**Kick-off memo: pocket cassette recorder**

Students, reporters and small offices still record lessons, interviews and dictation on compact cassettes. Our dealers want a handheld mono cassette recorder with its own microphone and speaker. We plan 200,000 a year.

**What it must do**
- Record, play, stop, rewind and fast-forward, with pause, volume, adjustable playing speed, voice-started recording and a half-speed setting for long recordings.
- Refuse to record on a cassette whose tab is broken out.

**What it must fit**
- IEC 60094-7 cassettes: 100.4 x 63.8 x 8.6 mm, 12 mm thick at the head edge, hubs 42.5 mm apart.
- Two AAA cells, changed without tools. Sockets for 3.5 mm earphone and microphone plugs, and for a 3 V supply.

**Targets**
- No larger than 100 x 125 x 32 mm over all controls, and no more than 200 g with cells.
- Tape speed 4.76 cm/s within 2%, so that tapes play on other machines.
- A 60-minute cassette winds through in 3 minutes.
- At least 400 mW to the speaker.
- No key needs more than 10 N. Keys survive a 20 N push.
- Within 5 s of the tape's end the recorder stops draining its cells.
- The lid opens at least 60 degrees and stays open for loading.
- Indoor and coat-pocket use; no protection against water.
- Works cost no more than 15 euros, packed.

**Who makes it**
We are a consumer-electronics firm with moulding, presswork, machining, printing and assembly lines. Around us are the usual suppliers of die castings, wire and turned parts, rubber, sintered parts, plating, circuit boards, motors and audio components.

# The design

**1. What the brief comes down to**

The cassette takes 100.4 x 63.8 mm of a 125 x 100 mm outline, so the mechanism has to go under it. The hard cases are:
- a 20 N thumb on a key;
- a steady 4.76 cm/s from two small cells;
- a full rewind in 180 s;
- 400 mW from 3 V. A single-ended output can swing 1.5 V, which gives 1.5²/(2 x 8) = 0.14 W into 8 ohm. A bridged one can swing 3 V, at most 0.56 W. So the output is bridged.

**2. Stacking it into 32 mm**

Heights from the back face:

|Layer|Height, mm|
|---|---|
|Main board|4.0 to 4.8|
|Belt pulleys|5.3 to 7.7|
|Gears|8.5 to 11.2|
|Lower levers|12.1 to 13.0|
|Steel chassis|13.05 to 13.96|
|Upper levers|14.0 to 14.9|
|Cassette floor|17.3|
|Top of the lid's panel|28.9|

The speaker is 36 mm across and 3.4 mm thick. It sits in the back, with its magnet in a hole in the board.

The cells lie end to end under the cassette's hinge edge. Side by side they need 21 mm of width and would reach to about x = 58 mm, but the reel wheels already reach x = 63. Beside the cassette, they would widen the case from 87 to about 99 mm for no gain. The chassis is cut back to clear them.

**3. Keys that push straight at the tape**

The keys stand along the cassette's open edge, so each lever slides directly toward the tape. Keys on the top end would need a crank to turn every motion through 90 degrees. Solenoids or a second motor would need drive stages and current. The cost target decides for one motor and five stamped levers.

Record and play run above the chassis; stop, rewind and forward run below it. All are 0.91 mm galvanised steel with slots on headed studs. The play lever is also the head plate. The head's face stands 0.6 mm clear of the cassette at rest, and its tape guide 0.4 mm. The face enters the cassette by 3.6 mm when latched at 4.2 mm of travel.

Record moves two levers and two switches. With the return springs of the other levers, of 0.25 mm wire, it would need an estimated 11 to 12 N. So the record and play levers have softer ones of 0.2 mm wire. At full stroke each pushes with 0.7 N instead of 2.2 N, which takes 2 x 1.5 = 3 N off the record key. At rest each still pushes with 0.33 N; the play lever and all it carries weigh 0.11 N.

**4. One key in at a time**

Two acetal bars, 0.85 mm thick, slide in slots of the chassis between the lever layers, so they add no height.
- The latch bar drops behind a 1.1 mm tooth on each mode lever. Stop lifts it 1.8 mm, which clears every tooth by 0.7 mm nominally.
- Play, rewind and forward lift the switch bar by 2.4, 1.4 and 1.9 mm through cam slots. That closes the power switch, which makes at 0.6 mm. The lifted bar also blocks the other two levers.

Record takes the play lever along, brings up a permanent-magnet erase head and changes over the record switch. A feeler behind the cassette blocks the record lever unless it finds the tab.

**5. Constant speed from one motor**

A bought flat motor runs at 1,820 rpm. Its 2.5 mm pulley radius drives a 10 mm flywheel radius by belt, so the 2 mm capstan turns at 455 rpm: pi x 2 x 455/60 = 47.6 mm/s. In play, the tolerance of the speed dial's potentiometer can shift that by up to an estimated 5%. So play has a trimmer of its own, set while the dial rests in a click at its middle. The dial changes the speed by 20% over 130 degrees each way, so 3 degrees of slack in the click cost 3 x 20/130 = 0.5%. Both dials have the same potentiometer, so the volume clicks too. The capstan is hardened and ground stainless steel in an oiled sintered bush, with a zinc flywheel.

The pinch spring gives 2.6 N at its fitted length. Over arms of 8 and 10 mm that is 2.1 N at the roller, and about 2.6 N once the capstan has pushed the roller back by 0.8 mm.

**6. Winding without tearing or spilling tape**

The same belt turns a drive pulley at 364 rpm, and 14 teeth on 52 turn the reel wheels at 98 rpm. A nearly empty take-up hub needs only about 41 rpm, so a felt clutch slips. Its spring presses with 1.3 N at a mean radius of 5.7 mm. With friction of about 0.4 that is 3 mN m.

For winding, a lever pushes a gear into mesh that bypasses the felt and turns the reel at 303 rpm. A C60 needs about 790 turns, so 156 s. The idler rides on the rewind lever and leaves its mesh there, so the take-up reel runs free.

The half-speed setting would double the 156 s, and the speed dial could slow the winding too, so the board ignores both while winding. It knows winding by the take-up reel, whose vanes it counts against the motor's steps. In play that reel never outruns its wheel, so one turn of it takes at least 1,820/98 = 18.6 turns of the motor. In winding it takes at most 1,820/133 = 13.7, as even a full take-up reel turns at 303 x 11/25 = 133 rpm in rewind. Below 16 the board runs the motor at the trimmed normal speed until stop opens the power switch. That costs about a second at the start, but no contact at the play lever.

**7. Tape end**

White vanes under the take-up reel pass a sensor. When they stop, the board cuts the supply. A mechanical key release would add another linkage, so I leave it out. The price is that the key and pinch roller stay in until stop is pressed. A roller left so can take a flat that upsets the speed. Its recovery has to be measured, and if it is poor the release must come back in.

**8. Lid, door and controls**

The lid turns on two 1.5 mm pins. A slotted stay stops it at 70 degrees, and a wire spring passes over centre at 26 degrees and holds it open. Two moulded catches hold it shut.

The battery door slides 1.5 mm over a detent and then swings on its pin. The two dials sit just below the back face, so the recorder lies flat. A leg bent from the chassis backs the board, so that a thumb on the volume dial doesn't push it onto the flywheel.

**9. How the main families are made at 200,000 a year**
- **Case, lid, door, keys, sliders, dials:** moulded ABS, mostly 1.1 to 1.2 mm walls, with draft and cored backs.
- **Window, lenses:** moulded acrylic, bonded into the lid.
- **Gears, pulleys, spindles, bars, feeler, pinch arm:** moulded acetal, gated away from running faces.
- **Chassis, levers, link, stay:** progressive dies. Screw holes get drawn collars for thread length, and bush seats are reamed.
- **Studs, posts, locating pins:** cold-headed steel, riveted into the sheet.
- **Hinge pins, reel shafts:** stainless wire, headed where the diameter changes, knurled where they grip.
- **Flywheel:** die-cast zinc with a reamed bore.
- **Springs:** coiled or bent wire. **Felt and foam:** steel-rule die.
- **Bought:** motor, heads, pinch roller, bushes, belts, counter, speaker, microphone, switches, sockets, potentiometers, screws.

**10. Order of assembly**
1. Press the bushes into the chassis; lay in the bars, levers and feeler; rivet the studs over them.
2. Fit springs, pinch arm, motor, reels, clutch, gears, capstan and belt.
3. Fit the heads and set the azimuth.
4. Put microphone, pause link and pause slider into the front cabinet, screw in the deck, and press on the keys. Fit the counter and its belt.
5. Complete the lid, pin it and its stay, and hook in its spring.
6. Press the dials into the board and solder the leads. Put in the other two sliders, and lay the board on its pilots.
7. Fit speaker, contacts, cells and door to the rear cabinet. Close the case with four screws.
8. Trim both speeds in record, where the speed dial doesn't act. Then set the dial in its click and trim play.

**11. Check against the brief**

|Target|Verdict|
|---|---|
|Functions asked for|Controls are drawn for all: five keys, three sliders, two dials. The board's circuit, with voice start, reel sensor and trimmers, isn't in the model yet and has to be designed|
|100 x 125 x 32 mm|Met: about 87 x 114 x 29 mm over keys and panel|
|200 g with cells|Met on a budget of 173 g; to be weighed|
|Cassette, cells, plugs|Met in nominal sizes: spindles 42.5 mm apart, 0.2 mm of room over the cassette's 12 mm edge, 10.6 mm between the bay's ribs for 10.5 mm cells, behind a door that slides by finger, 3.6 mm bores for the 3.5 mm plugs. The tolerances of lid and floor have to be added up against the 0.2 mm, and those of the ribs against their 0.1 mm|
|No recording without the tab|Met: the feeler overlaps the record lever by 0.9 mm|
|4.76 cm/s within 2%|To be tested after trimming, in record and in play with the dial in its click. The play trimmer takes out the potentiometer's 5%, and the click's slack leaves an estimated 0.5%, at the cost of one more adjustment|
|C60 in 3 minutes|Met at 1,820 rpm: 156 s, and about a second more with the half-speed setting on or the dial at its slowest, as the board ignores both while winding. Not shown for low cells: the estimated 175 s at 2.5 V is too near 180 s, so the motor's torque has to be checked against the winding load, and the winding has to be timed|
|400 mW|To be tested; it depends on the amplifier chip. With the cells down to 2.5 V it is missed, at 2.5²/(2 x 8) = 0.39 W at most, unless the amplifier gets a step-up supply|
|Keys up to 10 N|Not shown yet: record takes an estimated 8 to 9 N, as its two soft springs save 3 N of 11 to 12 N, and the others take 3 to 5.5 N. The record switch's spring force still has to be specified to keep the total under 10 N. Whether the soft springs always bring the record and play levers back has to be tested|
|20 N push|To be tested. A locating pin that stops the play lever alone sees 20 x 0.505 N mm on its 1.4 mm tail, 37 MPa|
|Drain ends within 5 s|To be tested; set for 3 s, after which an estimated 0.08 mA still flows. Strictly that is a drain: the board needs a latching cut-off, unless the buyer, still to be asked, allows it|
|Lid 60 degrees, stays open|Met: 70 degrees. At 60 the spring still pushes it open with about 10 N mm, against at most 0.12 N x 35 mm = 4 N mm from its weight|
|Indoor and coat-pocket use|To be tested, above all whether the lid stays shut|
|15 euros|Not costed; parts, labour and packing have to be added up before release. One motor, stamped levers, moulded gears and bought audio parts serve it|

The lid catches are light, about 2 N each by estimate, because a finger has to open them. A hard knock may open the lid. If knocks in the pocket do so, the catches' 0.65 mm bite must be deepened.

design.py (build123d, millimetres) builds the pieces and their assembly, and ends with product, the parts list, where each made piece names the folder of its shop programs. Its other words: bodies: what moves as one, the first standing still; joins: how the copies of a body hold; joints: a tree, each at 0 in the pose drawn; stops: copies that meet at the end of a range; loops: pins that close a linkage; couples: gears, screws, belts and cables; followers: pushed along until they touch; springs: their two ends; cables: drawn only; order: each copy with the way it comes from, and how far; show: about six seconds of the product at work; along: threaded on before the wire is fixed; pushed: stays until it is moved on; in_place: wound, tied or threaded where it sits; limbs: a latch, tab or flap that bends as part of its piece; yearly: how many are made in a year; spec: the ratings, loads, sizes and flows of such a product; turn: leaves its place by turning. Part 1 of 3:

FILE: design.py
from functools import cache
from math import acos, atan2, cos, degrees, dist, pi, radians, sin, sqrt, tan

from build123d import *

# Places are on the recorder lying on its back: x from the key edge, y from the bottom, z from the back face.

# Case
W, H, FRONT, WALL, LID_WALL, DRAFT = 81, 111.5, 27.7, 1.2, 1.1, 0.6
NOSE_R, CORNER_R, FOOT_R, BROW_Y, BROW_SLOPE = 9, 4, 2, 106.6, 0.28
SWOOP_X, SWOOP = 27, 2.1  # the top rises toward the microphone
SEAM, LOW_SEAM, LOW_SEAM_Y, TOP_SEAM = 7.5, 14.2, 30, 11.3
BACK_INSET = 5.5, 0.75, 2, 6  # left, bottom, right and top of the back face
LID_X, SKIRT_Z, GROOVE_Z, GROOVE = 10.8, 22.3, 20.6, 0.2
NOSE_EDGE = [(LID_X - 0.3, 30), (LID_X - 0.3, 26.2), (LID_X + 2, SKIRT_Z)]  # where the cabinet meets the lid
PANEL_X, PANEL_Y, PANEL_Z, PANEL_EDGE = 66.3, (14, 93.7), 28.9, 1.1
WINDOW_X, WINDOW_Z = (40, 57.4), 27.5
LAMPS, LENS_W = [(61.7, 57.3), (61.7, 48.4)], 1.5
TRIM_X, COUNTER_WINDOW, RESET = (20, 70.7), (45.7, 58, 12.6, 16.4), (55.4, 14.7)
JACKS_X, JACK_D = (26.1, 37.9), 6
MIC_Y, MIC_TILT, MIC_Z, MIC_H, MIC_SEAT_D, MIC_BORE = 103.3, 32.5, 16.2, 2.6, 7.6, 5.8
MIC_HOLE = 7.3, 104, 111.7  # depth and ends of the hole that the microphone case is glued over
FLOOR_Z, FLOOR_X = 17.3, 15  # the cassette well
CASE_SCREWS, DECK_SCREWS = [(31, 7), (64, 43), (64, 82.3), (18.3, 100)], [(35, 22), (39.5, 76), (63, 58)]
BOSS_D, PILOTS, PILOT_D, SCREW_SEAT = 4.5, CASE_SCREWS[::3], 3.3, 2.4  # two bosses pilot the board and the rear cabinet
HINGE, PIN_D, LID_OPEN, EARS_Y, EAR_W, KNUCKLES_Y, KNUCKLE_W = (79.2, 21.45), 1.5, 70, (1.45, 106.55), 1.15, (2.8, 104.5), 1.8
STAY_LID, STAY_CASE, STAY_Y, STAY_R, LUG_Y = (63, 24.7), (41, 19.6), 1.6, 1.55, (2.5, 3.6)  # the stay that ends the lid's swing
STAY_PIN_D, LUG_R = 1.2, 3  # its pins lie 2 diameters from the edge of a wall, and 2.5 from that of a lug
CATCH_X, CATCH_Y, CATCH_Z, CATCH_ROOT, CATCH_BITE = (11.8, 14.7), (1.9, 3.2), 16.5, 25.6, 0.65  # the tongue that keeps the lid shut
TOP_CATCH_X, TOP_CATCH_Y, CATCH_GAP = (15.2, 18.1), (107.1, 105.8), 0.6  # its twin under the finger rib hooks under the well's floor
TOGGLE_LID, TOGGLE_CASE, TOGGLE_Y = (73.8, 17), (62.5, 17.55), 108.2  # the lid spring's ends
TOGGLE_WIRE, TOGGLE_R, TOGGLE_LEG, TOGGLE_TURNS, TOGGLE_PITCH, TOGGLE_HOOK = 0.45, 1.5, 6.8, 3, 0.46, 3
PAD, PAD_PLACES = (6, 12, 3), [(35.5, 24), (35.5, 84)]  # soft open-cell polyurethane foam in the lid, 6 kPa when an 8.6 mm cassette squeezes it by 1.1

# Keys: y and z of the middle, length, width, x of the face, stroke
KEYS = {"record": (92.4, 14.8, 9.6, 8.2, -5.2, 4.5), "stop": (83, 12.2, 7.8, 7, -5.2, 3), "play": (71.1, 14.8, 11.2, 8.2, -5.2, 4.5),
        "rewind": (57.5, 14.8, 10.8, 8.2, -5.2, 4.5), "forward": (46.3, 14.8, 10.8, 8.2, -5.2, 4.5)}
LANE, STROKE = {k: v[0] for k, v in KEYS.items()}, {k: v[5] for k, v in KEYS.items()}
LATCHED, MESHED, PLAY_FIT, KEY_BACK = 4.3, 4.25, 0.2, 0.3  # travel at which the latch drops, and at which a wind gear is in full mesh
PLAY_LEAD = 0.1  # the play lever latches so much sooner, as it trails the record lever when that takes it along
TIGHT = 0.02  # interference of the ground capstan and of knurled pins in ABS; knurled pins in acetal have twice as much

# Sliders
SLIDE, OVERRUN, SWITCH_SET = 2, 0.25, 5.15  # travel; room beyond it; from the wall's inside to the switch
PAUSE, PAUSE_TILT, PAUSE_L, PAUSE_LEG_Y, PAUSE_STEM_Z, LINK_X, LINK_T = (3.2, 74.7, 25.3), 42, 19.8, 78, 24.2, 5.3, 0.61
PAUSE_SLOT = PAUSE[1] - 2.7 - SLIDE, PAUSE[1] + 2.7, PAUSE_STEM_Z - 0.7, PAUSE_STEM_Z + 0.7
LINK_RIB_Y, LINK_RIB_Z = (77, 78.2), 10  # a rib between the play and stop keys keeps the pause link's fork on its switch
TIME_Y, TIME_L, TIME_Z = 16.9, 15, (14.3, 17.8)
VOR_X, VOR_L, VOR_Z = 14.1, 7.8, (11.4, 15)

# Compact cassette, IEC 60094-7: hubs 42.5 apart, locating holes 28 apart, capstan 24 from the middle
TAPE_X, TAPE_Y, TAPE_Z, TAPE_BACK, LOCATOR_D = 14.2, 54, 21.7, 78, 3.6
SUPPLY, TAKE_UP = [(TAPE_X + 35.3, TAPE_Y + s * 42.5 / 2) for s in (1, -1)]
LOCATORS, CAPSTAN = [(TAPE_X + 6.8, TAPE_Y + s * 14) for s in (1, -1)], (TAPE_X + 4.3, TAPE_Y - 24)

# Deck: record and play levers lie on the chassis, the other three under it
SHEET, GAP, FLOAT, CHASSIS_Z = 0.91, 0.05, 0.1, 13.05
KEY_EDGE, LEG_Y, LEG_R = 8.4, (37, 41), SHEET  # a leg bent from this edge holds the board off the flywheel when a thumb presses the volume dial
COLLAR_BORE, COLLAR_H = 1.35, 0.5
CHASSIS_TOP = CHASSIS_Z + SHEET
UPPER, LOWER, STUD_L = CHASSIS_TOP + GAP, CHASSIS_Z - GAP - SHEET, SHEET + 2 * GAP
LEVEL = {"record": UPPER, "stop": LOWER, "play": UPPER, "rewind": LOWER, "forward": LOWER}
HALF, TAB_X, TAB_W, PLATE_X = 2.5, (1.4, 3.6), 3, (5.6, 15)
TAILS = {"record": (50, LANE["record"]), "stop": (32.5, LANE["stop"] + 2.5), "play": (43.5, LOCATORS[0][1]), "rewind": (35.5, LANE["rewind"]), "forward": (41, LANE["forward"])}
GUIDES = {k: [(26 if k in ("rewind", "forward") else LOCATORS[0][0], y), (x - HALF, y)] for k, (x, y) in TAILS.items()}
GUIDES["rewind"][1] = 47, 51.8  # beside the idler
POST_D, POST_HEAD, POST_HEAD_H, TAIL_D, UPSET_H, BORE = 1.9, 3.4, 0.5, 1.4, 0.3, 2
BAR_Z, BAR_T, BAR_PLAY, PEG, RAMP_FOOT = CHASSIS_Z + SHEET / 2, 0.85, 0.15, (1.2, 1.6), 0.15  # both bars, their pegs, and the free travel before a ramp
LATCH_X, LATCH_Y, LATCH_W, LATCH_LIFT, TOOTH = 12.6, (48, 97), 3, 1.8, 1.1
SWITCH_X, SWITCH_Y, SWITCH_W, FINGER_Y, GATE_SLOPE, RIB = 17.5, (42, 69.5), 2.1, 68, 32, (0.9, 1.5)
GATES = {"rewind": (54.4, 1.4), "forward": (43.2, 1.9), "play": (49.9, 2.4)}  # y of the switch bar's peg, and how far that lever lifts it
SWITCH_LIFT = GATES["play"][1]
FEELER, FEELER_SWING, FEELER_TIP, FEELER_SPRING_X, FEELER_PEG_X = (77, 87), 8.5, 59, 70, 66.5
STEM_Y, NOSE_Y, NOSE_BITE, NOSE_Z, FEELER_TOP, FEELER_ROOM = (5.5, 9), 7.4, 1, 21, 23.8, 80.25  # its nose enters the pocket of the cassette's tab
HEAD_X, HEAD_FACE, HEAD_Z, HEAD_EAR_Z, ROCKER_H = 7.6, 13.6, 18.5, UPPER + 5.3, 0.25
HEAD_SCREWS, ERASE_SCREWS, ERASE_Y = [(HEAD_X, TAPE_Y + s * 6.5) for s in (1, -1)], [(HEAD_X, 82.5), (HEAD_X, 87)], TAPE_Y + 13.5
PINCH_PIVOT, PINCH, PINCH_D, PINCH_W, PINCH_LUG = (HEAD_X, 20), (9.1, CAPSTAN[1]), 10, 5, (8.9, 12)
ROLLER_TAIL_D, ROLLER_SEAT = 1.2, TAPE_Z - PINCH_W / 2 - UPPER - SHEET - 2 * FLOAT  # the arm's boss stays 0.25 clear of the cassette
YOKE_GAP, YOKE_H, PINCH_POST = PINCH_W + 2 * FLOAT, 10.4, 9.3
RECORD_FINGER = (31, LANE["record"])

# Coil springs: wire, outside diameter, active coils, free and fitted length
SPRINGS = {"Key spring": (0.25, 2.8, 9, 13.5, 9.5), "Soft spring": (0.2, 2.8, 11, 13.5, 9.5), "Latch spring": (0.2, 2.6, 8, 9, 6.5), "Pinch spring": (0.3, 2.6, 7, 9.3, 6.5),
           "Clutch spring": (0.35, 5.2, 2, 4, 2), "Drag spring": (0.2, 5.2, 3, 3.5, 2), "Cell spring": (0.5, 6, 4, 13, 6.5)}
RETURNS = {"Soft spring": ("record", "play"), "Key spring": ("stop", "rewind", "forward")}  # the record key pushes against both soft ones

# Drive: the motor at 1820 rpm turns the 2 mm capstan at 455 rpm (4.76 cm/s), the reel wheels at 98 rpm, and through
# a wind gear a reel at 303 rpm. The clutch slips at 3 mN m, the supply reel and counter drag with 0.4 mN m. The idler rides on the
# rewind lever and leaves its mesh in rewind, so the take-up reel then runs free.
MODULE, FACE, IDLER_FACE, BACKLASH, SHAFT_D, SEAT_D = 0.5, 1.1, 1.4, 0.2, 2, 1.6
PINION_N, IDLER_N, WHEEL_N, WIND_N, REEL_N = 14, 21, 52, 30, 36
GEAR_Z, WHEEL_Z, PULLEY_Z, PULLEY_H, CORD = 10.1, 8.5, 5.3, 2.4, 1
BELT_Z, PULLEY_TOP = PULLEY_Z + PULLEY_H / 2, PULLEY_Z + PULLEY_H
MOTOR_R, FLYWHEEL_R, DRIVE_R, REEL_R, COUNTER_R = 2.5, 10, 12.5, 2.5, 3  # at the belt's middle
BUSH_D, BUSH_BORE, BUSH_L, BUSH_PROUD, CAPSTAN_L = 4, 2.02, 6, 0.3, 19
JOURNAL_D, SLEEVE_D, WHEEL_BORE = 1.95, 3.85, 4  # a headed reel shaft has 0.07 of play in its bush, a reel wheel 0.19 on the gear's drafted sleeve
BUSH_SEAT, BUSH_COLLAR, BUSH_COLLAR_H = 3.98, 3.8, 1.2  # reamed in a drawn collar; each bush is pressed in on a sizing pin
SHIM_T, VANES, VANE_R, VANE_T, HEAD_RECESS = 0.2, 6, 7, 1, 0.6
MOTOR, COUNTER = (53.5, 12.5), (55, 101)
MOTOR_SCREWS, COUNTER_SCREWS, EAR_T = [(40, 10), (61.5, 23.5)], [(63.5, 99.5), (63.5, 104)], 0.6
DRIVE = (SUPPLY[0], SUPPLY[1] - MODULE * (PINION_N + WHEEL_N) / 2)
_a, _b, _c = MODULE * (IDLER_N + WHEEL_N) / 2, MODULE * (IDLER_N + PINION_N) / 2, DRIVE[1] - TAKE_UP[1]
_turn = acos((_a**2 + _c**2 - _b**2) / (2 * _a * _c))
IDLER = (TAKE_UP[0] + _a * sin(_turn), TAKE_UP[1] + _a * cos(_turn))
WIND = {k: (x - MODULE * (PINION_N + WHEEL_N) / 2 - MESHED, y) for k, (x, y) in (("rewind", SUPPLY), ("forward", TAKE_UP))}
# Further studs, in wider slots, that hold each lever flat; each stands beside what the lever carries
KEEPERS = {"record": [(LOCATORS[0][0], 79)], "stop": [], "play": [(LOCATORS[0][0], 18.5), LOCATORS[1]],
           **{k: [(WIND[k][0] + STROKE[k], WIND[k][1] + side * 5)] for k, side in (("rewind", 1), ("forward", -1))}}
DRIVE_HUB_Z, JOURNAL = PULLEY_Z + 0.7, (CHASSIS_Z - BUSH_PROUD - FLOAT, CHASSIS_Z - BUSH_PROUD + BUSH_L + FLOAT)
WELL, WELL_D, DISH_D, WELL_DEPTH = (3.4, 0), 1.8, 4, 0.3  # a well in the drive pulley, and a dish in reel pulley and reflector, keep the gate's vestige off the board
FLYWHEEL_HUB_Z = CHASSIS_TOP + BUSH_PROUD - BUSH_L - GAP
SHORT_POST, LONG_POST, DRIVE_POST = LOWER - WHEEL_Z - HEAD_RECESS + FLOAT, 4.65, CHASSIS_Z - DRIVE_HUB_Z + FLOAT

# Electric parts
BOARD_Z, BOARD_T, LAMP_BOARD_Z = 4, 0.8, 26.45
BOARD_TOP, LAMP_PEGS = BOARD_Z + BOARD_T, [(61.3, 52.85), (61.3, 36)]
LEG_H = CHASSIS_Z - BOARD_TOP - GAP
SPEAKER, SPEAKER_D, SPEAKER_Z = (28.5, 58), 36, (1.6, 3.6)
SPEAKER_SCREWS = [(SPEAKER[0] + s * 12.5, SPEAKER[1] + s * 15) for s in (1, -1)]
TRIMMERS = [(57.5, 49.5), (57.5, 41.5), (57.5, 33.5)]  # both speeds in record, and play
DIALS, DIAL_D, DC_JACK = [(20, 24), (48, 24)], 14, (60, 7)
CELL_X, CELL_Z, CELL_Y, CELL_L, BAY_X = 74, 7.4, 2.2, 44.3, 68.4  # two AAA cells, IEC R03
CONTACT_HALF, FEELER_SHELF = (4.5, 5.2), (83.5, 95.8)  # only the feeler's shelf of the chassis reaches over the cells
DOOR_PIN, DOOR_FACES, DOOR_SLIDE, CONTACT_T, CONTACT_PEGS = (65.8, 1.8), (0.1, 1.3), 1.5, 0.3, [(0, 3.6), (0, -3.6)]
DETENT_X, DETENT_Z, DETENT_BITE, DETENT_SLOPE, BARREL_TOP = (77, 79), (2.4, 13.4), 0.45, 50, 12.3  # the door's sprung arm, from its root to its nub
PADS = {"plus": [(64.8, 8)], "minus": [(64.8, 95)], "chassis": [(64.8, 18)], "motor": [(37.5 + 2.5 * k, 4.2) for k in range(4)], "head": [(8.6, 50.7), (8.6, 53.2)],
        "microphone": [(8.6, 95), (8.6, 97.5)], "speaker": [(8.6, 58), (8.6, 60.5)], "lamps": [(65, 98.5 + 2.3 * k) for k in range(3)]}
LEAD_GRIP, LEAD_WAY = (70, 105.8), 74.5  # the lamp leads pass round the cassette's end and go down beside the hinge
LAMP_PADS = [(-1.6 + 1.6 * k, 11) for k in range(3)]
REEL_SENSOR = TAKE_UP[0], TAKE_UP[1] + 5
DIMPLE_D, DIMPLE_H = 2.6, 0.6
MINUS_Y = CELL_Y + 2 * CELL_L + SPRINGS["Cell spring"][4]
SWITCHES = {"pause": Location((WALL + GAP + SWITCH_SET, PAUSE_LEG_Y, BOARD_TOP), -90), "time": Location((WALL + GAP + SWITCH_SET, TIME_Y, BOARD_TOP), -90),
            "voice": Location((VOR_X, H - WALL - SWITCH_SET, BOARD_TOP), 180)}
POWER_SWITCH, RECORD_SWITCH = Location((SWITCH_X, FINGER_Y + 3, BOARD_TOP), 90), Location((RECORD_FINGER[0] + 6.7, LANE["record"], BOARD_TOP))
MIC = Plane((6.1 * sin(radians(MIC_TILT)), MIC_Y + 6.1 * cos(radians(MIC_TILT)), MIC_Z), (0, 0, 1), (-cos(radians(MIC_TILT)), sin(radians(MIC_TILT)), 0))
PAUSE_SEAT = Plane(PAUSE, (0, 1, 0), (-cos(radians(PAUSE_TILT)), 0, sin(radians(PAUSE_TILT))))
CUT, KEEP = Mode.SUBTRACT, Mode.INTERSECT


# Features

def level(axis, at):
    """The plane across an axis; its sketch is in (x, y), (y, z) or (x, z)."""
    return axis.offset(at) if isinstance(axis, Plane) else {"z": Plane.XY.offset(at), "x": Plane.YZ.offset(at), "y": Plane.XZ.offset(-at)}[axis]


def outline(points, plane, r=0):
    """A polygon with corners of radius r; a third number is that corner's own radius."""
    with BuildSketch(plane) as s:
        Polygon(*[p[:2] for p in points], align=None)
        for a, p, b in zip(points[-1:] + points, points, points[1:] + points[:1]):
            if radius := p[2] if len(p) > 2 else min(r, 0.48 * dist(a[:2], p), 0.48 * dist(p, b[:2])):
                fillet(s.vertices().sort_by_distance((*p[:2], 0))[0], radius)
    return s.sketch


def rect(u0, u1, v0, v1):
    return [(u0, v0), (u1, v0), (u1, v1), (u0, v1)]


def prism(points, a, b, axis="z", r=0, draft=0, mode=Mode.ADD):
    way = level(axis, b).origin - level(axis, a).origin
    extrude(outline(points, level(axis, a), r), way.length, dir=way.normalized(), taper=draft, mode=mode)


def block(x0, x1, y0, y1, z0, z1, **how):
    prism(rect(x0, x1, y0, y1), z0, z1, **how)


def rounds(places, d, a, b, axis="z", draft=0, mode=Mode.ADD):
    with BuildSketch(level(axis, a)) as s:
        with Locations(*places):
            Circle(d / 2)
    way = level(axis, b).origin - level(axis, a).origin
    extrude(s.sketch, way.length, dir=way.normalized(), taper=draft, mode=mode)


def slot(a, b, width):
    """Through a plate."""
    with BuildSketch(Plane.XY.offset(-1)) as s:
        SlotCenterPoint(((a[0] + b[0]) / 2, (a[1] + b[1]) / 2), b, width)
    extrude(s.sketch, 3, mode=CUT)


def turned(points, mode=Mode.ADD):
    revolve(outline(points, Plane.XZ), Axis.Z, mode=mode)


def about(part, *origin):
    """The piece with its own origin at this place."""
    return Part([Pos(*(-v for v in origin)) * part.solid()])


def lathe_part(points):
    with BuildPart() as p:
        turned(points)
    return p.part


def teeth(count, z0, z1):
    """Involute spur teeth, 20 degrees; one points along x."""
    pitch = MODULE * count / 2
    base, root, tip = pitch * cos(radians(20)), pitch - 1.55 * MODULE, pitch + MODULE
    involute = lambda q: sqrt((q / base) ** 2 - 1) - acos(base / q) if q > base else 0
    flank = lambda q, side: Vector(q, 0).rotate(Axis.Z, side * degrees((pi * MODULE - BACKLASH) / 4 / pitch + involute(pitch) - involute(q)))
    with BuildSketch(Plane.XY.offset(z0)) as s:
        with BuildLine():
            for k in range(count):
                at = lambda q, side, k=k: flank(q, side).rotate(Axis.Z, 360 * k / count)
                for side in (-1, 1):
                    ThreePointArc(at(max(base, root), side), at(pitch + 0.1, side), at(tip, side))
                    if base > root:
                        Line(at(root, side), at(base, side))
                Line(at(tip, -1), at(tip, 1))
                Line(at(root, 1), at(root, -1, k + 1))
        make_face()
    extrude(s.sketch, z1 - z0, dir=(0, 0, 1))


def pulley(r):
    """A disc at belt level with a round groove."""
    rounds([(0, 0)], 2 * r + 0.6, PULLEY_Z, PULLEY_TOP)
    with BuildSketch(Plane.XZ) as s:
        with Locations((r + 1, BELT_Z)):
            SlotCenterToCenter(2, CORD)
    revolve(s.sketch, Axis.Z, mode=CUT)


# Case

def case_outline(left, bottom, right, top, swoop=0, foot=0):
    """The case's outline, set in by so much on each side."""
    peak = H + swoop - top
    rise = [(SWOOP_X, H - top, 60)] if swoop else []
    return [(left, bottom, foot), (W - right, bottom, foot), (W - right, BROW_Y - top), (W - right - (H - BROW_Y) * BROW_SLOPE, H - top, 3.5 - min(top, WALL)),
            *rise, (left + (H + swoop - MIC_Y) * tan(radians(MIC_TILT)), peak), (left, MIC_Y - top)]


def section(y, left, right, top, nose, corner, base=SEAM):
    lean = (top - SEAM) * tan(radians(DRAFT))
    return outline([(left, base), (right, base), (right - lean, top, corner), (left + lean, top, nose)], level("y", y))


@cache
def skin(t):
    """Front cabinet and lid as one solid, t under the surface."""
    with BuildPart() as p:
        loft([section(y, t + i, W - t - i, FRONT - t - i, NOSE_R - t, CORNER_R - t) for y, i in ((-1, 0), (BROW_Y, 0), (BROW_Y + 8, 8 * BROW_SLOPE))], ruled=True)
        prism(case_outline(t - 0.3, t, t - 0.15, t, SWOOP if t < 1 else 0), SEAM, FRONT + 1, draft=DRAFT, mode=KEEP)
        fillet([e for e in p.faces().sort_by(Axis.Y)[0].edges() if e.center().Z > SEAM + 1], FOOT_R - t)
    return p.part


@cache
def tray(t):
    """The rear cabinet as a solid, t under the surface."""
    with BuildPart() as p:
        rows = [(t, [i + t / 2 for i in BACK_INSET]), (SEAM + t / 3, [t] * 4), (LOW_SEAM + t, [t - 0.08] * 4)]
        loft([outline(case_outline(*inset, 0 if t else SWOOP, FOOT_R - t), level("z", z)) for z, inset in rows], ruled=True)
    return p.part

@cache
def rear_side():
    """All that lies behind the stepped seam."""
    with BuildPart() as p:
        prism([(-15, -15), (H + 15, -15), (H + 15, SEAM), (LOW_SEAM_Y + 0.5, SEAM), (LOW_SEAM_Y, LOW_SEAM), (-15, LOW_SEAM)], -15, W + 15, "x")
        prism([(7.6, 0), (TRIM_X[1] + 0.8, 0), (TRIM_X[1], TOP_SEAM), (8, TOP_SEAM)], H - 3, H + 15, "y")
    return p.part


def panel(t):
    """The lid's raised panel, t under the surface."""
    rows = [(FRONT - PANEL_EDGE - t, -1), (PANEL_Z - t, 1)]
    shape = lambda i: [(0, PANEL_Y[0] + i), (PANEL_X - 1.7 * i, PANEL_Y[0] + i, 5 - i), (PANEL_X - 1.7 * i, PANEL_Y[1] - i, 5 - i), (0, PANEL_Y[1] - i)]
    with BuildPart() as p:
        loft([outline(shape(k * PANEL_EDGE + t / 3), level("z", z + 0.3 * (k < 0) * (t == 0))) for z, k in rows])
    return p.part


def mic_outline(height, inset=0):
    """The microphone case's section, so far above its seat."""
    low, top = 6.1 - 0.9 * height - inset, 8.7 - 0.25 * height - inset
    return outline([(-top, low), (-top + 0.8 + 0.45 * height, -low), (top - 0.8 - 0.45 * height, -low), (top, low)], MIC.offset(height), 0.8)


def key_outline(name, grow=0):
    y, z, length, width, *_ = KEYS[name]
    r = width / 2 + grow - 0.1
    low, high = {"rewind": (0.3, r), "forward": (r, 0.3)}.get(name, (r, r))
    return [(*p, k) for p, k in zip(rect(y - length / 2 - grow, y + length / 2 + grow, z - width / 2 - grow, z + width / 2 + grow), (low, high, high, low))]

def opened(x, z):
    """Where a point of the lid stands when it is open."""
    v = Vector(x - HINGE[0], z - HINGE[1]).rotate(Axis.Z, -LID_OPEN)
    return HINGE[0] + v.X, HINGE[1] + v.Y


def nub(crest, z, height):
    """Section of a detent's tooth with its crest at x and z; it points to +x, or to -x if the height is negative."""
    half = 0.08 + abs(height) / tan(radians(DETENT_SLOPE))
    return [(crest - height, z - half), (crest, z - 0.08), (crest, z + 0.08), (crest - height, z + half)]


def make_front_cabinet():
    (hx, hz), sill = HINGE, opened(W, SKIRT_Z)[1] - 0.15
    with BuildPart() as groove:  # round the lid, and the sunk field round the counter
        prism([(LID_X - 1.1, 30), (LID_X - 1.1, 26), (LID_X + 1.5, GROOVE_Z), (W + 1, GROOVE_Z), (W + 1, 30)], -1, H + 5, "y")
        prism([(TRIM_X[0], TOP_SEAM, 2.5), (TRIM_X[1], TOP_SEAM, 2.5), (TRIM_X[1], SKIRT_Z), (TRIM_X[0], SKIRT_Z)], H - 1, H + 3, "y")
        add(skin(GROOVE), mode=CUT)
    with BuildPart() as surround:  # of the keys, rising to a guard over the record key
        loft([outline(rect(*size), level("x", x), 9) for x, size in ((0.5, (30.6, 102.6, 8.4, 20.9)), (-3, (37, 98.6, 10, 19.6)))])
        prism([(-1.3, 20), (-1.3, 91, 8), (-3.1, 99), (-4, 99), (-4, 20)], 0, 30, mode=CUT)
    knuckle = [(hx - 1.7, FLOOR_Z), (hx + 1.6, FLOOR_Z), (hx + 1.6, hz + 1.65, 1.55), (hx - 1.6, hz + 1.65, 1.55)]
    with BuildPart() as cheek:  # with the lower knuckle it backs the pin on both sides of the ear, against the stay's pull
        prism([(hx - 2.8, FLOOR_Z), (W, FLOOR_Z), (W, hz - 0.7), (hx, hz - 0.7), (hx, hz + 1.85), (hx - 1.8, hz + 1.85, 1.5)], -1, EARS_Y[0] - 0.2, "y")
        add(skin(0), mode=KEEP)
    with BuildPart() as link_rib:
        block(0, LINK_X - FLOAT, *LINK_RIB_Y, FRONT - WALL, LINK_RIB_Z, draft=DRAFT)
        add(skin(WALL / 2), mode=KEEP)
    with BuildPart() as p:
        add(skin(0))
        swell = [(PANEL_Y[0] - 0.1, FRONT - 0.1), (PANEL_Y[0] + PANEL_EDGE, PANEL_Z), (PANEL_Y[1] - PANEL_EDGE, PANEL_Z), (PANEL_Y[1] + 0.1, FRONT - 0.1)]
        loft([section(y, 0.2, 20, top, top - FRONT + NOSE_R + 0.1, 1, 17) for y, top in swell], ruled=True)  # the panel runs out over the nose
        add(surround.part)
        prism(rect(-12, 12, -7, 7), 0, 1.5, MIC, mode=CUT)
        extrude(mic_outline(0, 0.1), 4, dir=-MIC.z_dir, taper=2)  # seat of the microphone case
        add([skin(WALL), rear_side(), groove.part], mode=CUT)
        prism([(W - 0.5, FEELER[1] + 1), (W + 0.5, FEELER[1] + 3.5), (W + 0.5, FEELER[1] + 10.5), (W - 0.5, FEELER[1] + 13)], SEAM, SKIRT_Z, draft=DRAFT)  # the wall bows out round the feeler
        prism([*NOSE_EDGE, (hx - 3.5, SKIRT_Z), (hx - 2, sill), (W + 1, sill), (W + 1, 30)], -1, H + 5, "y", mode=CUT)

        # The well's floor, open for the cassette's thick edge, the spindles, the top catch, the feeler, the lamp leads, the stay and the lid's ear
        floor = [(FLOOR_X, 0.8), (21, 0.8), (21, LUG_Y[0]), (STAY_CASE[0] + LUG_R + 0.5, LUG_Y[0]), (STAY_CASE[0] + LUG_R + 0.5, 0.8), (W - 0.8, 0.8, 1), (W - 0.8, 105.5), (69, 105.5), (69, H - 0.9), (FLOOR_X, H - 0.9), (FLOOR_X, TAPE_Y + 36.5), (31.5, TAPE_Y + 32), (31.5, TAPE_Y - 32), (FLOOR_X + 2, TAPE_Y - 36.5)]
        prism(floor, FLOOR_Z - 1, FLOOR_Z)
        rounds([SUPPLY, TAKE_UP], 11.5, FLOOR_Z - 1, FLOOR_Z, mode=CUT)
        block(FLOOR_X, TOP_CATCH_X[1] + 0.5, TOP_CATCH_Y[1] - 1.4, TOP_CATCH_Y[0] + CATCH_GAP, FLOOR_Z - 1, FLOOR_Z, mode=CUT)
        block(FEELER[0] - 1.5, W - WALL - 0.5, FEELER[1] + 4, FEELER[1] + 10, FLOOR_Z - 1, FLOOR_Z, mode=CUT)
        block(W - WALL - 1, FEELER_ROOM, FEELER[1] + 4, FEELER[1] + 10, SKIRT_Z, SEAM, draft=-DRAFT, mode=CUT)
        block(LEAD_WAY - 1.5, LEAD_WAY + 1.5, 104.6, 106, FLOOR_Z - 1, FLOOR_Z, mode=CUT)
        block(CELL_X - 0.6, CELL_X + 0.6, 4, FEELER_SHELF[0] - 1, FLOOR_Z - 1, CHASSIS_Z - 0.25, draft=DRAFT)  # roof of the cell bay
        block(CELL_X - 0.6, CELL_X + 0.6, MINUS_Y - 1, MINUS_Y + 2, FLOOR_Z - 1, CELL_Z + CONTACT_HALF[1] + GAP, draft=DRAFT)  # keeps the minus contact in its slot
        rounds(DECK_SCREWS, 5.7, FLOOR_Z - 1, CHASSIS_TOP, draft=1)
        rounds(DECK_SCREWS, 3.7, FLOOR_Z, CHASSIS_TOP + 1, draft=1, mode=CUT)
        rounds(DECK_SCREWS, 1.8, CHASSIS_TOP, FLOOR_Z, mode=CUT)
        rounds(CASE_SCREWS, BOSS_D, FLOOR_Z - 1, BOARD_TOP, draft=DRAFT)
        rounds(PILOTS, PILOT_D, BOARD_TOP, BOARD_Z - 0.5, draft=2)
        rounds(CASE_SCREWS, 1.35, 0, BOARD_TOP + 5.2, mode=CUT)
        rounds(CASE_SCREWS, 1.8, FLOOR_Z, BOARD_TOP + 6.4, draft=1, mode=CUT)
        block(STAY_CASE[0] - LUG_R, STAY_CASE[0] + LUG_R, *LUG_Y, FLOOR_Z, STAY_CASE[1] + LUG_R, draft=DRAFT)
        rounds([STAY_CASE], STAY_PIN_D - TIGHT, -1, LUG_Y[1], "y", mode=CUT)
        block(CATCH_X[0] - 0.3, CATCH_X[1] + 0.3, -1, CATCH_Y[0], LOW_SEAM, CATCH_Z, mode=CUT)
        x, z = TOGGLE_CASE  # bridge over the lid spring's end
        block(x - 1.3, x + 1.8, 105.3, 107, FLOOR_Z, z + 1.2)
        block(x - TOGGLE_WIRE / 2, x + 0.8, 105.3, 107, FLOOR_Z - 1, z + 0.25, mode=CUT)
        rounds([HINGE], 3.7, EARS_Y[0] - 0.2, EARS_Y[1] + EAR_W + 0.25, "y", mode=CUT)  # hinge
        add([cheek.part, link_rib.part])
        rounds([HINGE], PIN_D + GAP, -1, EARS_Y[0], "y", mode=CUT)
        for y in KNUCKLES_Y:
            prism(knuckle, y, y + KNUCKLE_W, "y")
            rounds([HINGE], PIN_D - TIGHT, y, y + KNUCKLE_W, "y", mode=CUT)
        y = KNUCKLES_Y[0] + KNUCKLE_W  # room for the cassette's rounded corner
        prism([(hx - 1.8, y - 0.5), (hx - 1.2, y + 0.1), (hx - 1.8, y + 0.1)], FLOOR_Z, hz + 2, draft=-DRAFT, mode=CUT)

        for name in KEYS:
            prism(key_outline(name, PLAY_FIT + 0.01), 1.6, -3.5, "x", draft=-DRAFT, mode=CUT)
        ends = PAUSE[1] - PAUSE_L / 2 - SLIDE - OVERRUN, PAUSE[1] + PAUSE_L / 2 + OVERRUN
        loft([outline(rect(ends[0] - PAUSE[1] - h / 9, ends[1] - PAUSE[1] + h / 9, -2.35 - h, 2.35 + h), PAUSE_SEAT.offset(h), 0.8) for h in (0, 1)], mode=CUT)
        prism(rect(*PAUSE_SLOT), 0, LINK_X, "x", mode=CUT)
        prism(rect(TIME_Y - TIME_L / 2 - SLIDE - OVERRUN, TIME_Y + TIME_L / 2 + OVERRUN, 0, TIME_Z[1] + 0.1), -1, 2, "x", r=0.6, mode=CUT)
        prism(rect(VOR_X - VOR_L / 2 - SLIDE - OVERRUN, VOR_X + VOR_L / 2 + OVERRUN, 9, VOR_Z[1] + 0.1), H - 2, H + 3, "y", r=0.6, mode=CUT)
        prism(rect(*COUNTER_WINDOW), H - 2, H + 1, "y", mode=CUT)
        rounds([(x, TOP_SEAM) for x in JACKS_X], JACK_D + 0.3, H - 2, H + 1, "y", mode=CUT)
        prism(rect(*MIC_HOLE[1:], MIC_Z - MIC_SEAT_D / 2 - GAP, MIC_Z + MIC_SEAT_D / 2 + GAP), MIC_HOLE[0], -1, "x", r=2.5, draft=-DRAFT, mode=CUT)
    return p.part


def make_rear_cabinet():
    with BuildPart() as p:
        add(tray(0))
        rounds([(x, TOP_SEAM) for x in JACKS_X], JACK_D + 2.2, H - 1.5, H + 0.7, "y")
        add(tray(WALL), mode=CUT)
        add(rear_side(), mode=KEEP)
        block(-1, GROOVE, -1, LOW_SEAM_Y + 1, LOW_SEAM - 1.8, LOW_SEAM, mode=CUT)  # groove under the seam
        rounds([(x, TOP_SEAM) for x in JACKS_X], JACK_D + 0.3, H - 2, H + 1, "y", mode=CUT)

        # The inside and the back
        rounds(CASE_SCREWS, 5.8, WALL, BOARD_Z, draft=1)
        rounds(CASE_SCREWS, 3.7, 0, SCREW_SEAT, draft=1, mode=CUT)
        rounds(PILOTS, PILOT_D, BOARD_Z - 0.6, BOARD_Z, draft=-20, mode=CUT)
        rounds(CASE_SCREWS, 1.9, 0, BOARD_Z, mode=CUT)
        rounds([SPEAKER], SPEAKER_D + 2.2, WALL, SPEAKER_Z[1] - 0.6)
        rounds(SPEAKER_SCREWS, 3.4, WALL, SPEAKER_Z[1])
        rounds([SPEAKER], SPEAKER_D + 0.2, SPEAKER_Z[0], BOARD_Z, mode=CUT)
        rounds([SPEAKER], SPEAKER_D - 4, WALL, BOARD_Z, mode=CUT)
        rounds(SPEAKER_SCREWS, 1.1, 0.5, BOARD_Z, mode=CUT)
        for k in range(-5, 6):  # grille
            half = sqrt(14.5**2 - (2.7 * k) ** 2)
            slot((SPEAKER[0] - half, SPEAKER[1] + 2.7 * k), (SPEAKER[0] + half, SPEAKER[1] + 2.7 * k), 1.3)
        rounds(DIALS, DIAL_D + 0.3, 0, WALL, mode=CUT)
        rounds(TRIMMERS, 2.6, 0, WALL, mode=CUT)  # for a screwdriver
        rounds([DC_JACK], 3.6, -1, 2, "y", mode=CUT)
        block(BAY_X - 1.2, BAY_X, 4.2, MINUS_Y + 1.6, WALL, 12, draft=DRAFT)  # cell bay
        block(BAY_X - 0.6, W - 1.6, MINUS_Y + CONTACT_T, MINUS_Y + 1.6, WALL, 12, draft=DRAFT)
        for ends in ((BAY_X - 0.6, CELL_X - 3.4), (CELL_X + 3.4, W - 1.6)):
            block(*ends, MINUS_Y - 1.5, MINUS_Y - 0.2, WALL, 12, draft=DRAFT)
        block(CELL_X - 0.6, CELL_X + 0.6, 3, MINUS_Y + 1, WALL, CELL_Z - 5.2)
        prism([(DOOR_PIN[0] - 2.1, BOARD_Z), (BAY_X - 0.2, BOARD_Z), (BAY_X - 0.2, -1), (W - 1.4, -1), (W - 1.2, 15), (DOOR_PIN[0] - 2.3, 15)], -1, 2.4, "y", mode=CUT)
        prism(nub(DETENT_X[1] + 0.1, DETENT_Z[1] - 0.6, -0.85), 0.4, 2.4, "y")  # the door's nub clicks over this ridge
        rounds([DOOR_PIN], 3.3, WALL, BOARD_Z)
        rounds([DOOR_PIN], PIN_D - TIGHT, 0, BOARD_Z, mode=CUT)
    return p.part


def tongue(across, along, z):
    """A catch that hangs from the lid; the barb on its face lies under an edge at z."""
    (u0, u1), (face, back), end = across, along, LOW_SEAM + 0.1
    way = 1 if back > face else -1
    tip = face - way * (CATCH_GAP + CATCH_BITE)
    with BuildPart() as p:
        block(u0 - 0.1, u1 + 0.1, *sorted((tip - way, back + way * 0.12)), FRONT - 0.9, end, draft=DRAFT)
        prism([(face, FRONT), (face, z + 0.45), (tip, z - 0.6), (tip, z - 0.8), (face, end), (back + way, end), (back + way, FRONT)], 0, W, "x", mode=KEEP)
    return p.part


def make_lid(staked=True):
    hx, hz = HINGE
    with BuildPart() as p:
        add([skin(0), panel(0)])
        add([skin(LID_WALL), panel(LID_WALL)], mode=CUT)
        prism([(LID_X, 30), (LID_X, 26.3), (LID_X + 2.3, SKIRT_Z), (W + 1, SKIRT_Z), (W + 1, 30)], -1, H + 5, "y", mode=KEEP)
        x0, x1 = WINDOW_X
        block(x0 - 1, x1 + 1, PANEL_Y[0] - 1, PANEL_Y[1] + 1, WINDOW_Z - 1.2, FRONT - 0.1)  # the window's ledge
        block(x0 - 1, x1 + 1, PANEL_Y[0] + 1, PANEL_Y[1] - 1, FRONT - 0.1, PANEL_Z - 0.5)
        block(x0, x1, *PANEL_Y, WINDOW_Z, 30, mode=CUT)
        block(x0 + 1.2, x1 - 1.2, PANEL_Y[0] + 2, PANEL_Y[1] - 2, SKIRT_Z, 30, mode=CUT)
        for x, y in LAMPS:
            block(x, x + 4, y - LENS_W / 2, y + LENS_W / 2, SKIRT_Z, 30, mode=CUT)
        prism([(34.7, 60), (34.7, 44.8), (37.7, 52), (36, 52), (36, 60)], PANEL_Z - 0.2, 30, mode=CUT)  # the way the tape runs
        prism(rect(-11, -0.6, -0.55, 0.55), -0.6, 0.55, Plane((SWOOP_X, H, 24.3), (1, -0.1, 0), (0.1, 1, 0)), r=0.5)  # finger rib
        cover = [(W - 1.25, SKIRT_Z), (W - 1.25, hz - 0.7), (W - 0.3, hz - 0.7), (W - 0.16, hz), (W - 0.16, SKIRT_Z)]
        prism(cover, KNUCKLES_Y[0] + 3, FEELER[1] + 4, "y")  # covers the hinge's gap as far as the feeler
        block(hx, W, FEELER[1] + 4.5, FEELER[1] + 10, SKIRT_Z, FEELER_TOP + 0.3, mode=CUT)
        block(STAY_LID[0] - LUG_R, STAY_LID[0] + LUG_R, LUG_Y[0] - 0.05, LUG_Y[1] + 0.05, FRONT - 0.8, STAY_LID[1] - LUG_R, draft=DRAFT)  # the stay's lug
        rounds([STAY_LID], STAY_PIN_D - TIGHT, -1, LUG_Y[1] + 0.1, "y", mode=CUT)
        (u0, u1), v0 = CATCH_X, CATCH_Y[0]  # a catch at each end of the free edge
        block(LID_X - 1, u1 + 0.3, -1, v0, SKIRT_Z, CATCH_ROOT, mode=CUT)
        block(u0, u1, 1, v0, CATCH_ROOT, FRONT - 0.9)
        add([tongue(CATCH_X, CATCH_Y, CATCH_Z), tongue(TOP_CATCH_X, TOP_CATCH_Y, FLOOR_Z - 1)])
        for y in (*KNUCKLES_Y, EARS_Y[0] - KNUCKLE_W - 0.2):  # hinge
            rounds([HINGE], 4.8, y - 0.2, y + KNUCKLE_W + 0.2, "y", mode=CUT)
        knuckle = [(hx + 1.5, hz - 1.65, 1.4), (hx + 1.3, FRONT - 3.4), (hx - 1.2, FRONT - 0.9)]
        x, z = TOGGLE_LID
        ears = [(hx - 1.7, hz - 1.65, 1.4), *knuckle, (hx - 3, FRONT - 0.9)], [(x - 1.3, z - 1.3, 1), (x + 1.3, z - 1.3, 1), (hx - 3, hz - 1.7), *knuckle, (x - 1.6, FRONT - 0.9)]
        for shape, y in zip(ears, EARS_Y):
            with BuildPart():
                block(x - 3, W + 1, y, y + EAR_W, 15, FRONT, draft=-DRAFT)
                prism(shape, y - 1, y + 2, "y", mode=KEEP)
                rounds([HINGE], PIN_D + 0.15, y - 1, y + 2, "y", mode=CUT)
        rounds([TOGGLE_LID], TOGGLE_WIRE + 0.15, EARS_Y[1] - 1, H, "y", mode=CUT)
        for s in (1, -1):  # a fork grips the lamp leads
            block(LEAD_GRIP[0] - 1, LEAD_GRIP[0] + 1, *sorted(LEAD_GRIP[1] + s * v for v in (0.5, 1.4)), 25.2, FRONT - 0.8)
        rounds(LAMP_PEGS, 2.6, LAMP_BOARD_Z + BOARD_T, PANEL_Z - 0.5)
        rounds(LAMP_PEGS, 1.4, LAMP_BOARD_Z + BOARD_T, LAMP_BOARD_Z - (0 if staked else UPSET_H * (2.2 / 1.4) ** 2))
        if staked:
            rounds(LAMP_PEGS, 2.2, LAMP_BOARD_Z, LAMP_BOARD_Z - UPSET_H)
    return p.part


def make_stay():
    """Turns on the lid; the end of its slot meets the cabinet's pin when the lid is open."""
    reach = dist(STAY_CASE, opened(*STAY_LID))
    with BuildPart() as p:
        with BuildSketch():
            SlotCenterPoint((reach / 2, 0), (reach, 0), 2 * STAY_R)
        extrude(amount=LINK_T)
        rounds([(0, 0)], STAY_PIN_D + 0.15, 0, LINK_T, mode=CUT)
        slot((dist(STAY_CASE, STAY_LID) - 0.5, 0), (reach - 0.13, 0), STAY_PIN_D + 0.15)
    return p.part


def make_window():
    x0, x1 = WINDOW_X
    with BuildPart() as p:
        block(x0 + GAP, x1 - GAP, PANEL_Y[0] + GAP, PANEL_Y[1] - GAP, WINDOW_Z, PANEL_Z)
        add(panel(0), mode=KEEP)
        rounds([((x0 + x1) / 2, PANEL_Z - 0.35 + 100)], 200, 0, H, "y", mode=CUT)  # slightly dished
    return about(p.part, (x0 + x1) / 2, sum(PANEL_Y) / 2, WINDOW_Z)


def make_cassette_pad():
    with BuildPart() as p:
        block(-PAD[0] / 2, PAD[0] / 2, -PAD[1] / 2, PAD[1] / 2, 0, PAD[2], r=1)
    return p.part


def make_lamp_lens():
    with BuildPart() as p:
        prism([(0, 0.2), (4, 0.2), (4, 0.6), (2.8, 1.2), (0, 1.2)], -LENS_W / 2, LENS_W / 2, "y")
    return p.part


def make_microphone_case():
    with BuildPart() as p:
        loft([MIC.to_local_coords(mic_outline(h)) for h in (0, MIC_H)])
        rounds([(0, 0)], MIC_SEAT_D, 0, -2.2)
        rounds([(0, 0)], MIC_BORE, -2.2, MIC_H - 1, draft=DRAFT, mode=CUT)
        with BuildSketch(Plane.XY.offset(MIC_H)):
            with GridLocations(1.4, 1.4, 6, 4):
                Circle(0.3)
        extrude(amount=-1.1, mode=CUT)
    return p.part

def make_microphone_cushion():
    return lathe_part([(1.3, -2.2), (MIC_BORE / 2 + 0.05, -2.2), (MIC_BORE / 2 + 0.02, MIC_H - 1), (1.95, MIC_H - 1), (1.95, -1), (1.3, -1)])

def make_key(name):
    y, z, length, width, face, _ = KEYS[name]
    tab = LEVEL[name]
    arrow = lambda at, way: [(y + at - way * 1.3, z - 1), (y + at + way * 1.3, z), (y + at - way * 1.3, z + 1)]
    marks = {"record": [[(*q, 1.1) for q in rect(y - 1.2, y + 1.2, z - 1.2, z + 1.2)]], "stop": [rect(y - 1.1, y + 1.1, z - 1.1, z + 1.1)], "play": [arrow(0, -1.4)],
             "rewind": [arrow(1, 1), arrow(-1.8, 1)], "forward": [arrow(-1, -1), arrow(1.8, -1)]}[name]
    with BuildPart() as p:
        prism(key_outline(name), KEY_BACK, face, "x", draft=DRAFT)
        loft([outline([(u, v, max(r, 0.3)) for u, v, r in key_outline(name, grow)], level("x", x)) for x, grow in ((face, -1.2), (face + 2.4, 1.2))] + [outline(key_outline(name, 1.2), level("x", 1))], ruled=True, mode=KEEP)
        for mark in marks:  # found by touch
            prism(mark, face, face + 0.25, "x", mode=CUT)
        if name == "play":
            rounds([(y, z + 2)], 0.8, face, face - 0.2, "x")
        for pocket in (outline(key_outline(name, -1.15), level("x", KEY_BACK)) - outline(rect(0, H, tab - 1.15, tab + SHEET + 1), level("x", KEY_BACK))).faces():
            if pocket.area > 2:
                extrude(pocket, KEY_BACK - face - 1.6, dir=(-1, 0, 0), taper=1, mode=CUT)
        prism(rect(y - HALF - 0.1, y + HALF + 0.1, tab - 1.15, tab + SHEET + 1), KEY_BACK, TAB_X[1], "x", r=0.4, draft=DRAFT)  # stem
        if tab == LOWER:  # leads the stem under the head plates
            prism([(TAB_X[1] - 0.6, tab + SHEET + 1), (TAB_X[1], tab + SHEET + 0.8), (TAB_X[1], tab + SHEET + 1)], y - 3, y + 3, "y", mode=CUT)
        prism(rect(y - TAB_W / 2 + 0.04, y + TAB_W / 2 - 0.04, tab + 0.04, tab + SHEET - 0.04), TAB_X[0] - 0.2, TAB_X[1], "x", mode=CUT)
    return about(p.part, 0, y, tab)


def make_record_key(): return make_key("record")
def make_stop_key(): return make_key("stop")
def make_play_key(): return make_key("play")
def make_rewind_key(): return make_key("rewind")
def make_forward_key(): return make_key("forward")


def make_pause_slider(staked=True):
    with BuildPart() as p:
        prism(rect(-PAUSE_L / 2, PAUSE_L / 2, -2.25, 2.25), GAP, 1, PAUSE_SEAT, r=0.7)
        for k in range(-2, 3):
            prism(rect(2.9 * k - 0.6, 2.9 * k + 0.6, -2, 2), 1, 1.35, PAUSE_SEAT, r=0.5, draft=40)
        prism([(1.5, PAUSE_STEM_Z - 0.56), (LINK_X + LINK_T, PAUSE_STEM_Z - 0.52), (LINK_X + LINK_T, PAUSE_STEM_Z + 0.52), (2.4, PAUSE_STEM_Z + 0.56)], PAUSE[1] - 2.45, PAUSE[1] + 2.45, "y")
        wide, high = (2.85, 0.85) if staked else (2.45, 0.52)
        prism(rect(PAUSE[1] - wide, PAUSE[1] + wide, PAUSE_STEM_Z - high, PAUSE_STEM_Z + high), LINK_X + LINK_T, LINK_X + LINK_T + UPSET_H * 2.85 * 0.85 / wide / high, "x")
    return about(p.part, *PAUSE)


def make_pause_link():
    """Carries the slider's motion down between the keys to its switch."""
    y, top, low = PAUSE[1] - PAUSE_LEG_Y, PAUSE_STEM_Z - BOARD_TOP, 0.3
    with BuildPart() as p:
        prism([(-2.1, low), (-1.3, low), (-0.7, low + 0.6), (-0.7, 2), (0.7, 2), (0.7, low + 0.6), (1.3, low), (2.1, low), (2.1, top + 1.3), (y - 5, top + 1.3), (y - 5, top - 2.5), (-2.1, top - 4)], 0, LINK_T, r=0.3)
        block(y - 2.5, y + 2.5, top - 0.55, top + 0.55, 0, LINK_T, mode=CUT)
    return p.part


def slider(length, heights, proud, reach):
    """A knob with a flange behind the wall, and a leg that forks round its switch's lever; about that lever."""
    z0, z1, wall = heights[0] - BOARD_TOP, heights[1] - BOARD_TOP, -SWITCH_SET + 0.1
    prism(rect(-length / 2 - SLIDE - 0.3, length / 2 + reach, z0 - 1, z1 + 1), wall, wall + 0.95, "y")
    prism(rect(-length / 2, length / 2, z0, z1), wall, wall - proud, "y", r=0.6)
    prism([(wall, z0), (wall, 4.4), (-2.5, 1.3), (-2.5, 0.2), (-0.2, 0.2), (-0.2, 1.5), (-1.4, 1.5), (wall + 0.95, 4.8), (wall + 0.95, z0)], -2, 2, "x")
    prism([(-1.5, 0), (1.5, 0), (0.7, 0.8), (0.7, 2.5), (-0.7, 2.5), (-0.7, 0.8)], -1.55, 0, "y", mode=CUT)  # a flared mouth finds the lever
    return wall - proud, (z0 + z1) / 2


def make_time_slider():
    with BuildPart() as p:
        face, z = slider(TIME_L, TIME_Z, 1.3, 0.5)
        rounds([(x, z) for x in (-5.2, -2.6, 2.6, 5.2)], 1.1, face, face - 0.3, "y")
        prism(rect(-0.5, 0.5, z - 1.5, z + 1.5), face, face - 0.6, "y", r=0.3)
    return p.part


def make_voice_slider():
    with BuildPart() as p:
        face, z = slider(VOR_L, VOR_Z, 2.7, 0.3)
        prism(rect(-0.5, 0.5, z - 1.6, z + 1.6), face, face - 0.6, "y", r=0.3)
    return p.part


def make_dial():
    """Volume and speed; its blade is pressed into the potentiometer before the case is closed."""
    with BuildPart() as p:
        turned([(0, 0.5), (DIAL_D / 2 - 0.4, 0.5), (DIAL_D / 2, 0.9), (DIAL_D / 2, WALL + GAP), (DIAL_D / 2 + 1, WALL + GAP), (DIAL_D / 2 + 1, 2.2), (DIAL_D / 2 - 1, 2.2), (DIAL_D / 2 - 1.3, 1.6), (2.3, 1.6), (2, 2.7), (0, 2.7)])
        with BuildSketch(Plane.XY.offset(0.5)):
            with PolarLocations(4.6, 12):
                SlotOverall(3.6, 0.9)
        extrude(amount=-0.45)
        prism([(-0.58, 2.7), (0.58, 2.7), (0.58, 3.5), (0.35, 3.8), (-0.35, 3.8), (-0.58, 3.5)], -1.5, 1.5, "x")
    return p.part


def make_battery_door(staked=True):
    """Slides along its pin toward the back, over a detent of about 5 N, to free the tongue; then swings. About the pin."""
    x0, x1, (y0, y1) = BAY_X - DOOR_PIN[0], W - 1.6 - DOOR_PIN[0], (y - DOOR_PIN[1] for y in DOOR_FACES)
    (a0, a1), (root, tip) = (x - DOOR_PIN[0] for x in DETENT_X), DETENT_Z
    low, pegs = BOARD_Z + DOOR_SLIDE, [(CELL_X - DOOR_PIN[0] + u, CELL_Z + v) for u, v in CONTACT_PEGS]
    arm = [(x1, 0.1), (x1, tip - 4.5), (a1, tip - 3.5), *nub(a1 + 0.1 + DETENT_BITE, tip, 0.1 + DETENT_BITE), (a1, LOW_SEAM - 0.1), (a0, LOW_SEAM - 0.1), (a0, root, 0.35), (a0 - 0.8, root, 0.35)]
    with BuildPart() as p:
        prism([(0, low), (x0, low), (x0, 0.1), *arm, (a0 - 0.8, LOW_SEAM), (0, LOW_SEAM)], y0, y1, "y")
        rounds([(0, 0)], -2 * y0, low, BARREL_TOP)
        block(0, -y0, y1, 0, low, BARREL_TOP)
        rounds([(0, 0)], PIN_D + 0.15, 0, LOW_SEAM, mode=CUT)
        rounds([(0, 0)], 2.3, BARREL_TOP, LOW_SEAM, mode=CUT)
        prism(rect(x0 + 1.5, a0 - 1, LOW_SEAM - 1.3, LOW_SEAM + DOOR_SLIDE - 0.3), y1, y1 + 0.95, "y")
        for z in (4, 6, 8, 10):  # grip
            prism(rect(x0 + 1.5, a0 - 1.8, z, z + 0.8), y0, y0 + 0.25, "y", mode=CUT)
        rounds(pegs, 1.4, y1, y1 + CONTACT_T + (0 if staked else UPSET_H * (2.2 / 1.4) ** 2), "y")
        if staked:
            rounds(pegs, 2.2, y1 + CONTACT_T, y1 + CONTACT_T + UPSET_H, "y")
    return p.part


def make_cell_contact():
    with BuildPart() as p:
        block(*(s * v for v in CONTACT_HALF for s in (-1, 1)), 0, CONTACT_T, r=0.8)
        for z, mode in ((CONTACT_T, Mode.ADD), (0, CUT)):
            turned([(0, z), (DIMPLE_D / 2 + DIMPLE_H, z), (DIMPLE_D / 2, z + DIMPLE_H), (0, z + DIMPLE_H)], mode)
        rounds(CONTACT_PEGS, 1.5, 0, CONTACT_T, mode=CUT)
    return p.part


def toggle_shape():
    """The lid spring in its own plane: half the distance of its ends, the coil's height over them, and each leg's slope."""
    half = dist(TOGGLE_LID, TOGGLE_CASE) / 2
    height = sqrt(TOGGLE_LEG**2 + TOGGLE_R**2 - half**2)
    return half, height, degrees(atan2(height, half) + atan2(TOGGLE_R, TOGGLE_LEG))


def make_lid_spring():
    """Pushes its ends apart and passes over centre at 26 degrees of opening. Its hooks turn in their holes, so the coil
    works only between 9 and 55 degrees from free (1450 MPa)."""
    half, height, slope = toggle_shape()
    r, rise = TOGGLE_WIRE / 2, (TOGGLE_TURNS + slope / 180) * TOGGLE_PITCH
    with BuildPart() as p:
        for side, z in ((-1, 0), (1, rise)):
            with BuildLine() as leg:
                FilletPolyline((side * half, 0, -TOGGLE_HOOK), (side * half, 0, z), (side * TOGGLE_R * sin(radians(slope)), height + TOGGLE_R * cos(radians(slope)), z), radius=TOGGLE_WIRE)
            with BuildSketch(leg.wire() ^ 0):
                Circle(r)
            sweep(path=leg.wire())
        rounds([(0, height)], 2 * (TOGGLE_R + r + 0.02), -r - 0.02, rise + r + 0.02)
        rounds([(0, height)], 2 * (TOGGLE_R - r - 0.02), -1, rise + 1, mode=CUT)
    return p.part


# Deck

def window(x, y, length, axis="x"):
    """A seat for a coil spring, which starts at (x, y); a tongue keeps its far end."""
    side = [(0, 1.7), (length, 1.7), (length, 0.6), (length * 0.77, 0.6)]
    prism([(x + u, y + v) if axis == "x" else (x - v, y + u) for u, v in side + [(u, -v) for u, v in side[::-1]]], -1, 2, r=0.2, mode=CUT)


def collars(places, down=False, drawn=COLLAR_BORE, height=COLLAR_H, bore=1.6):
    rounds(places, drawn + SHEET, *((0, -height) if down else (SHEET, SHEET + height)))
    rounds(places, bore, -3, 3, mode=CUT)
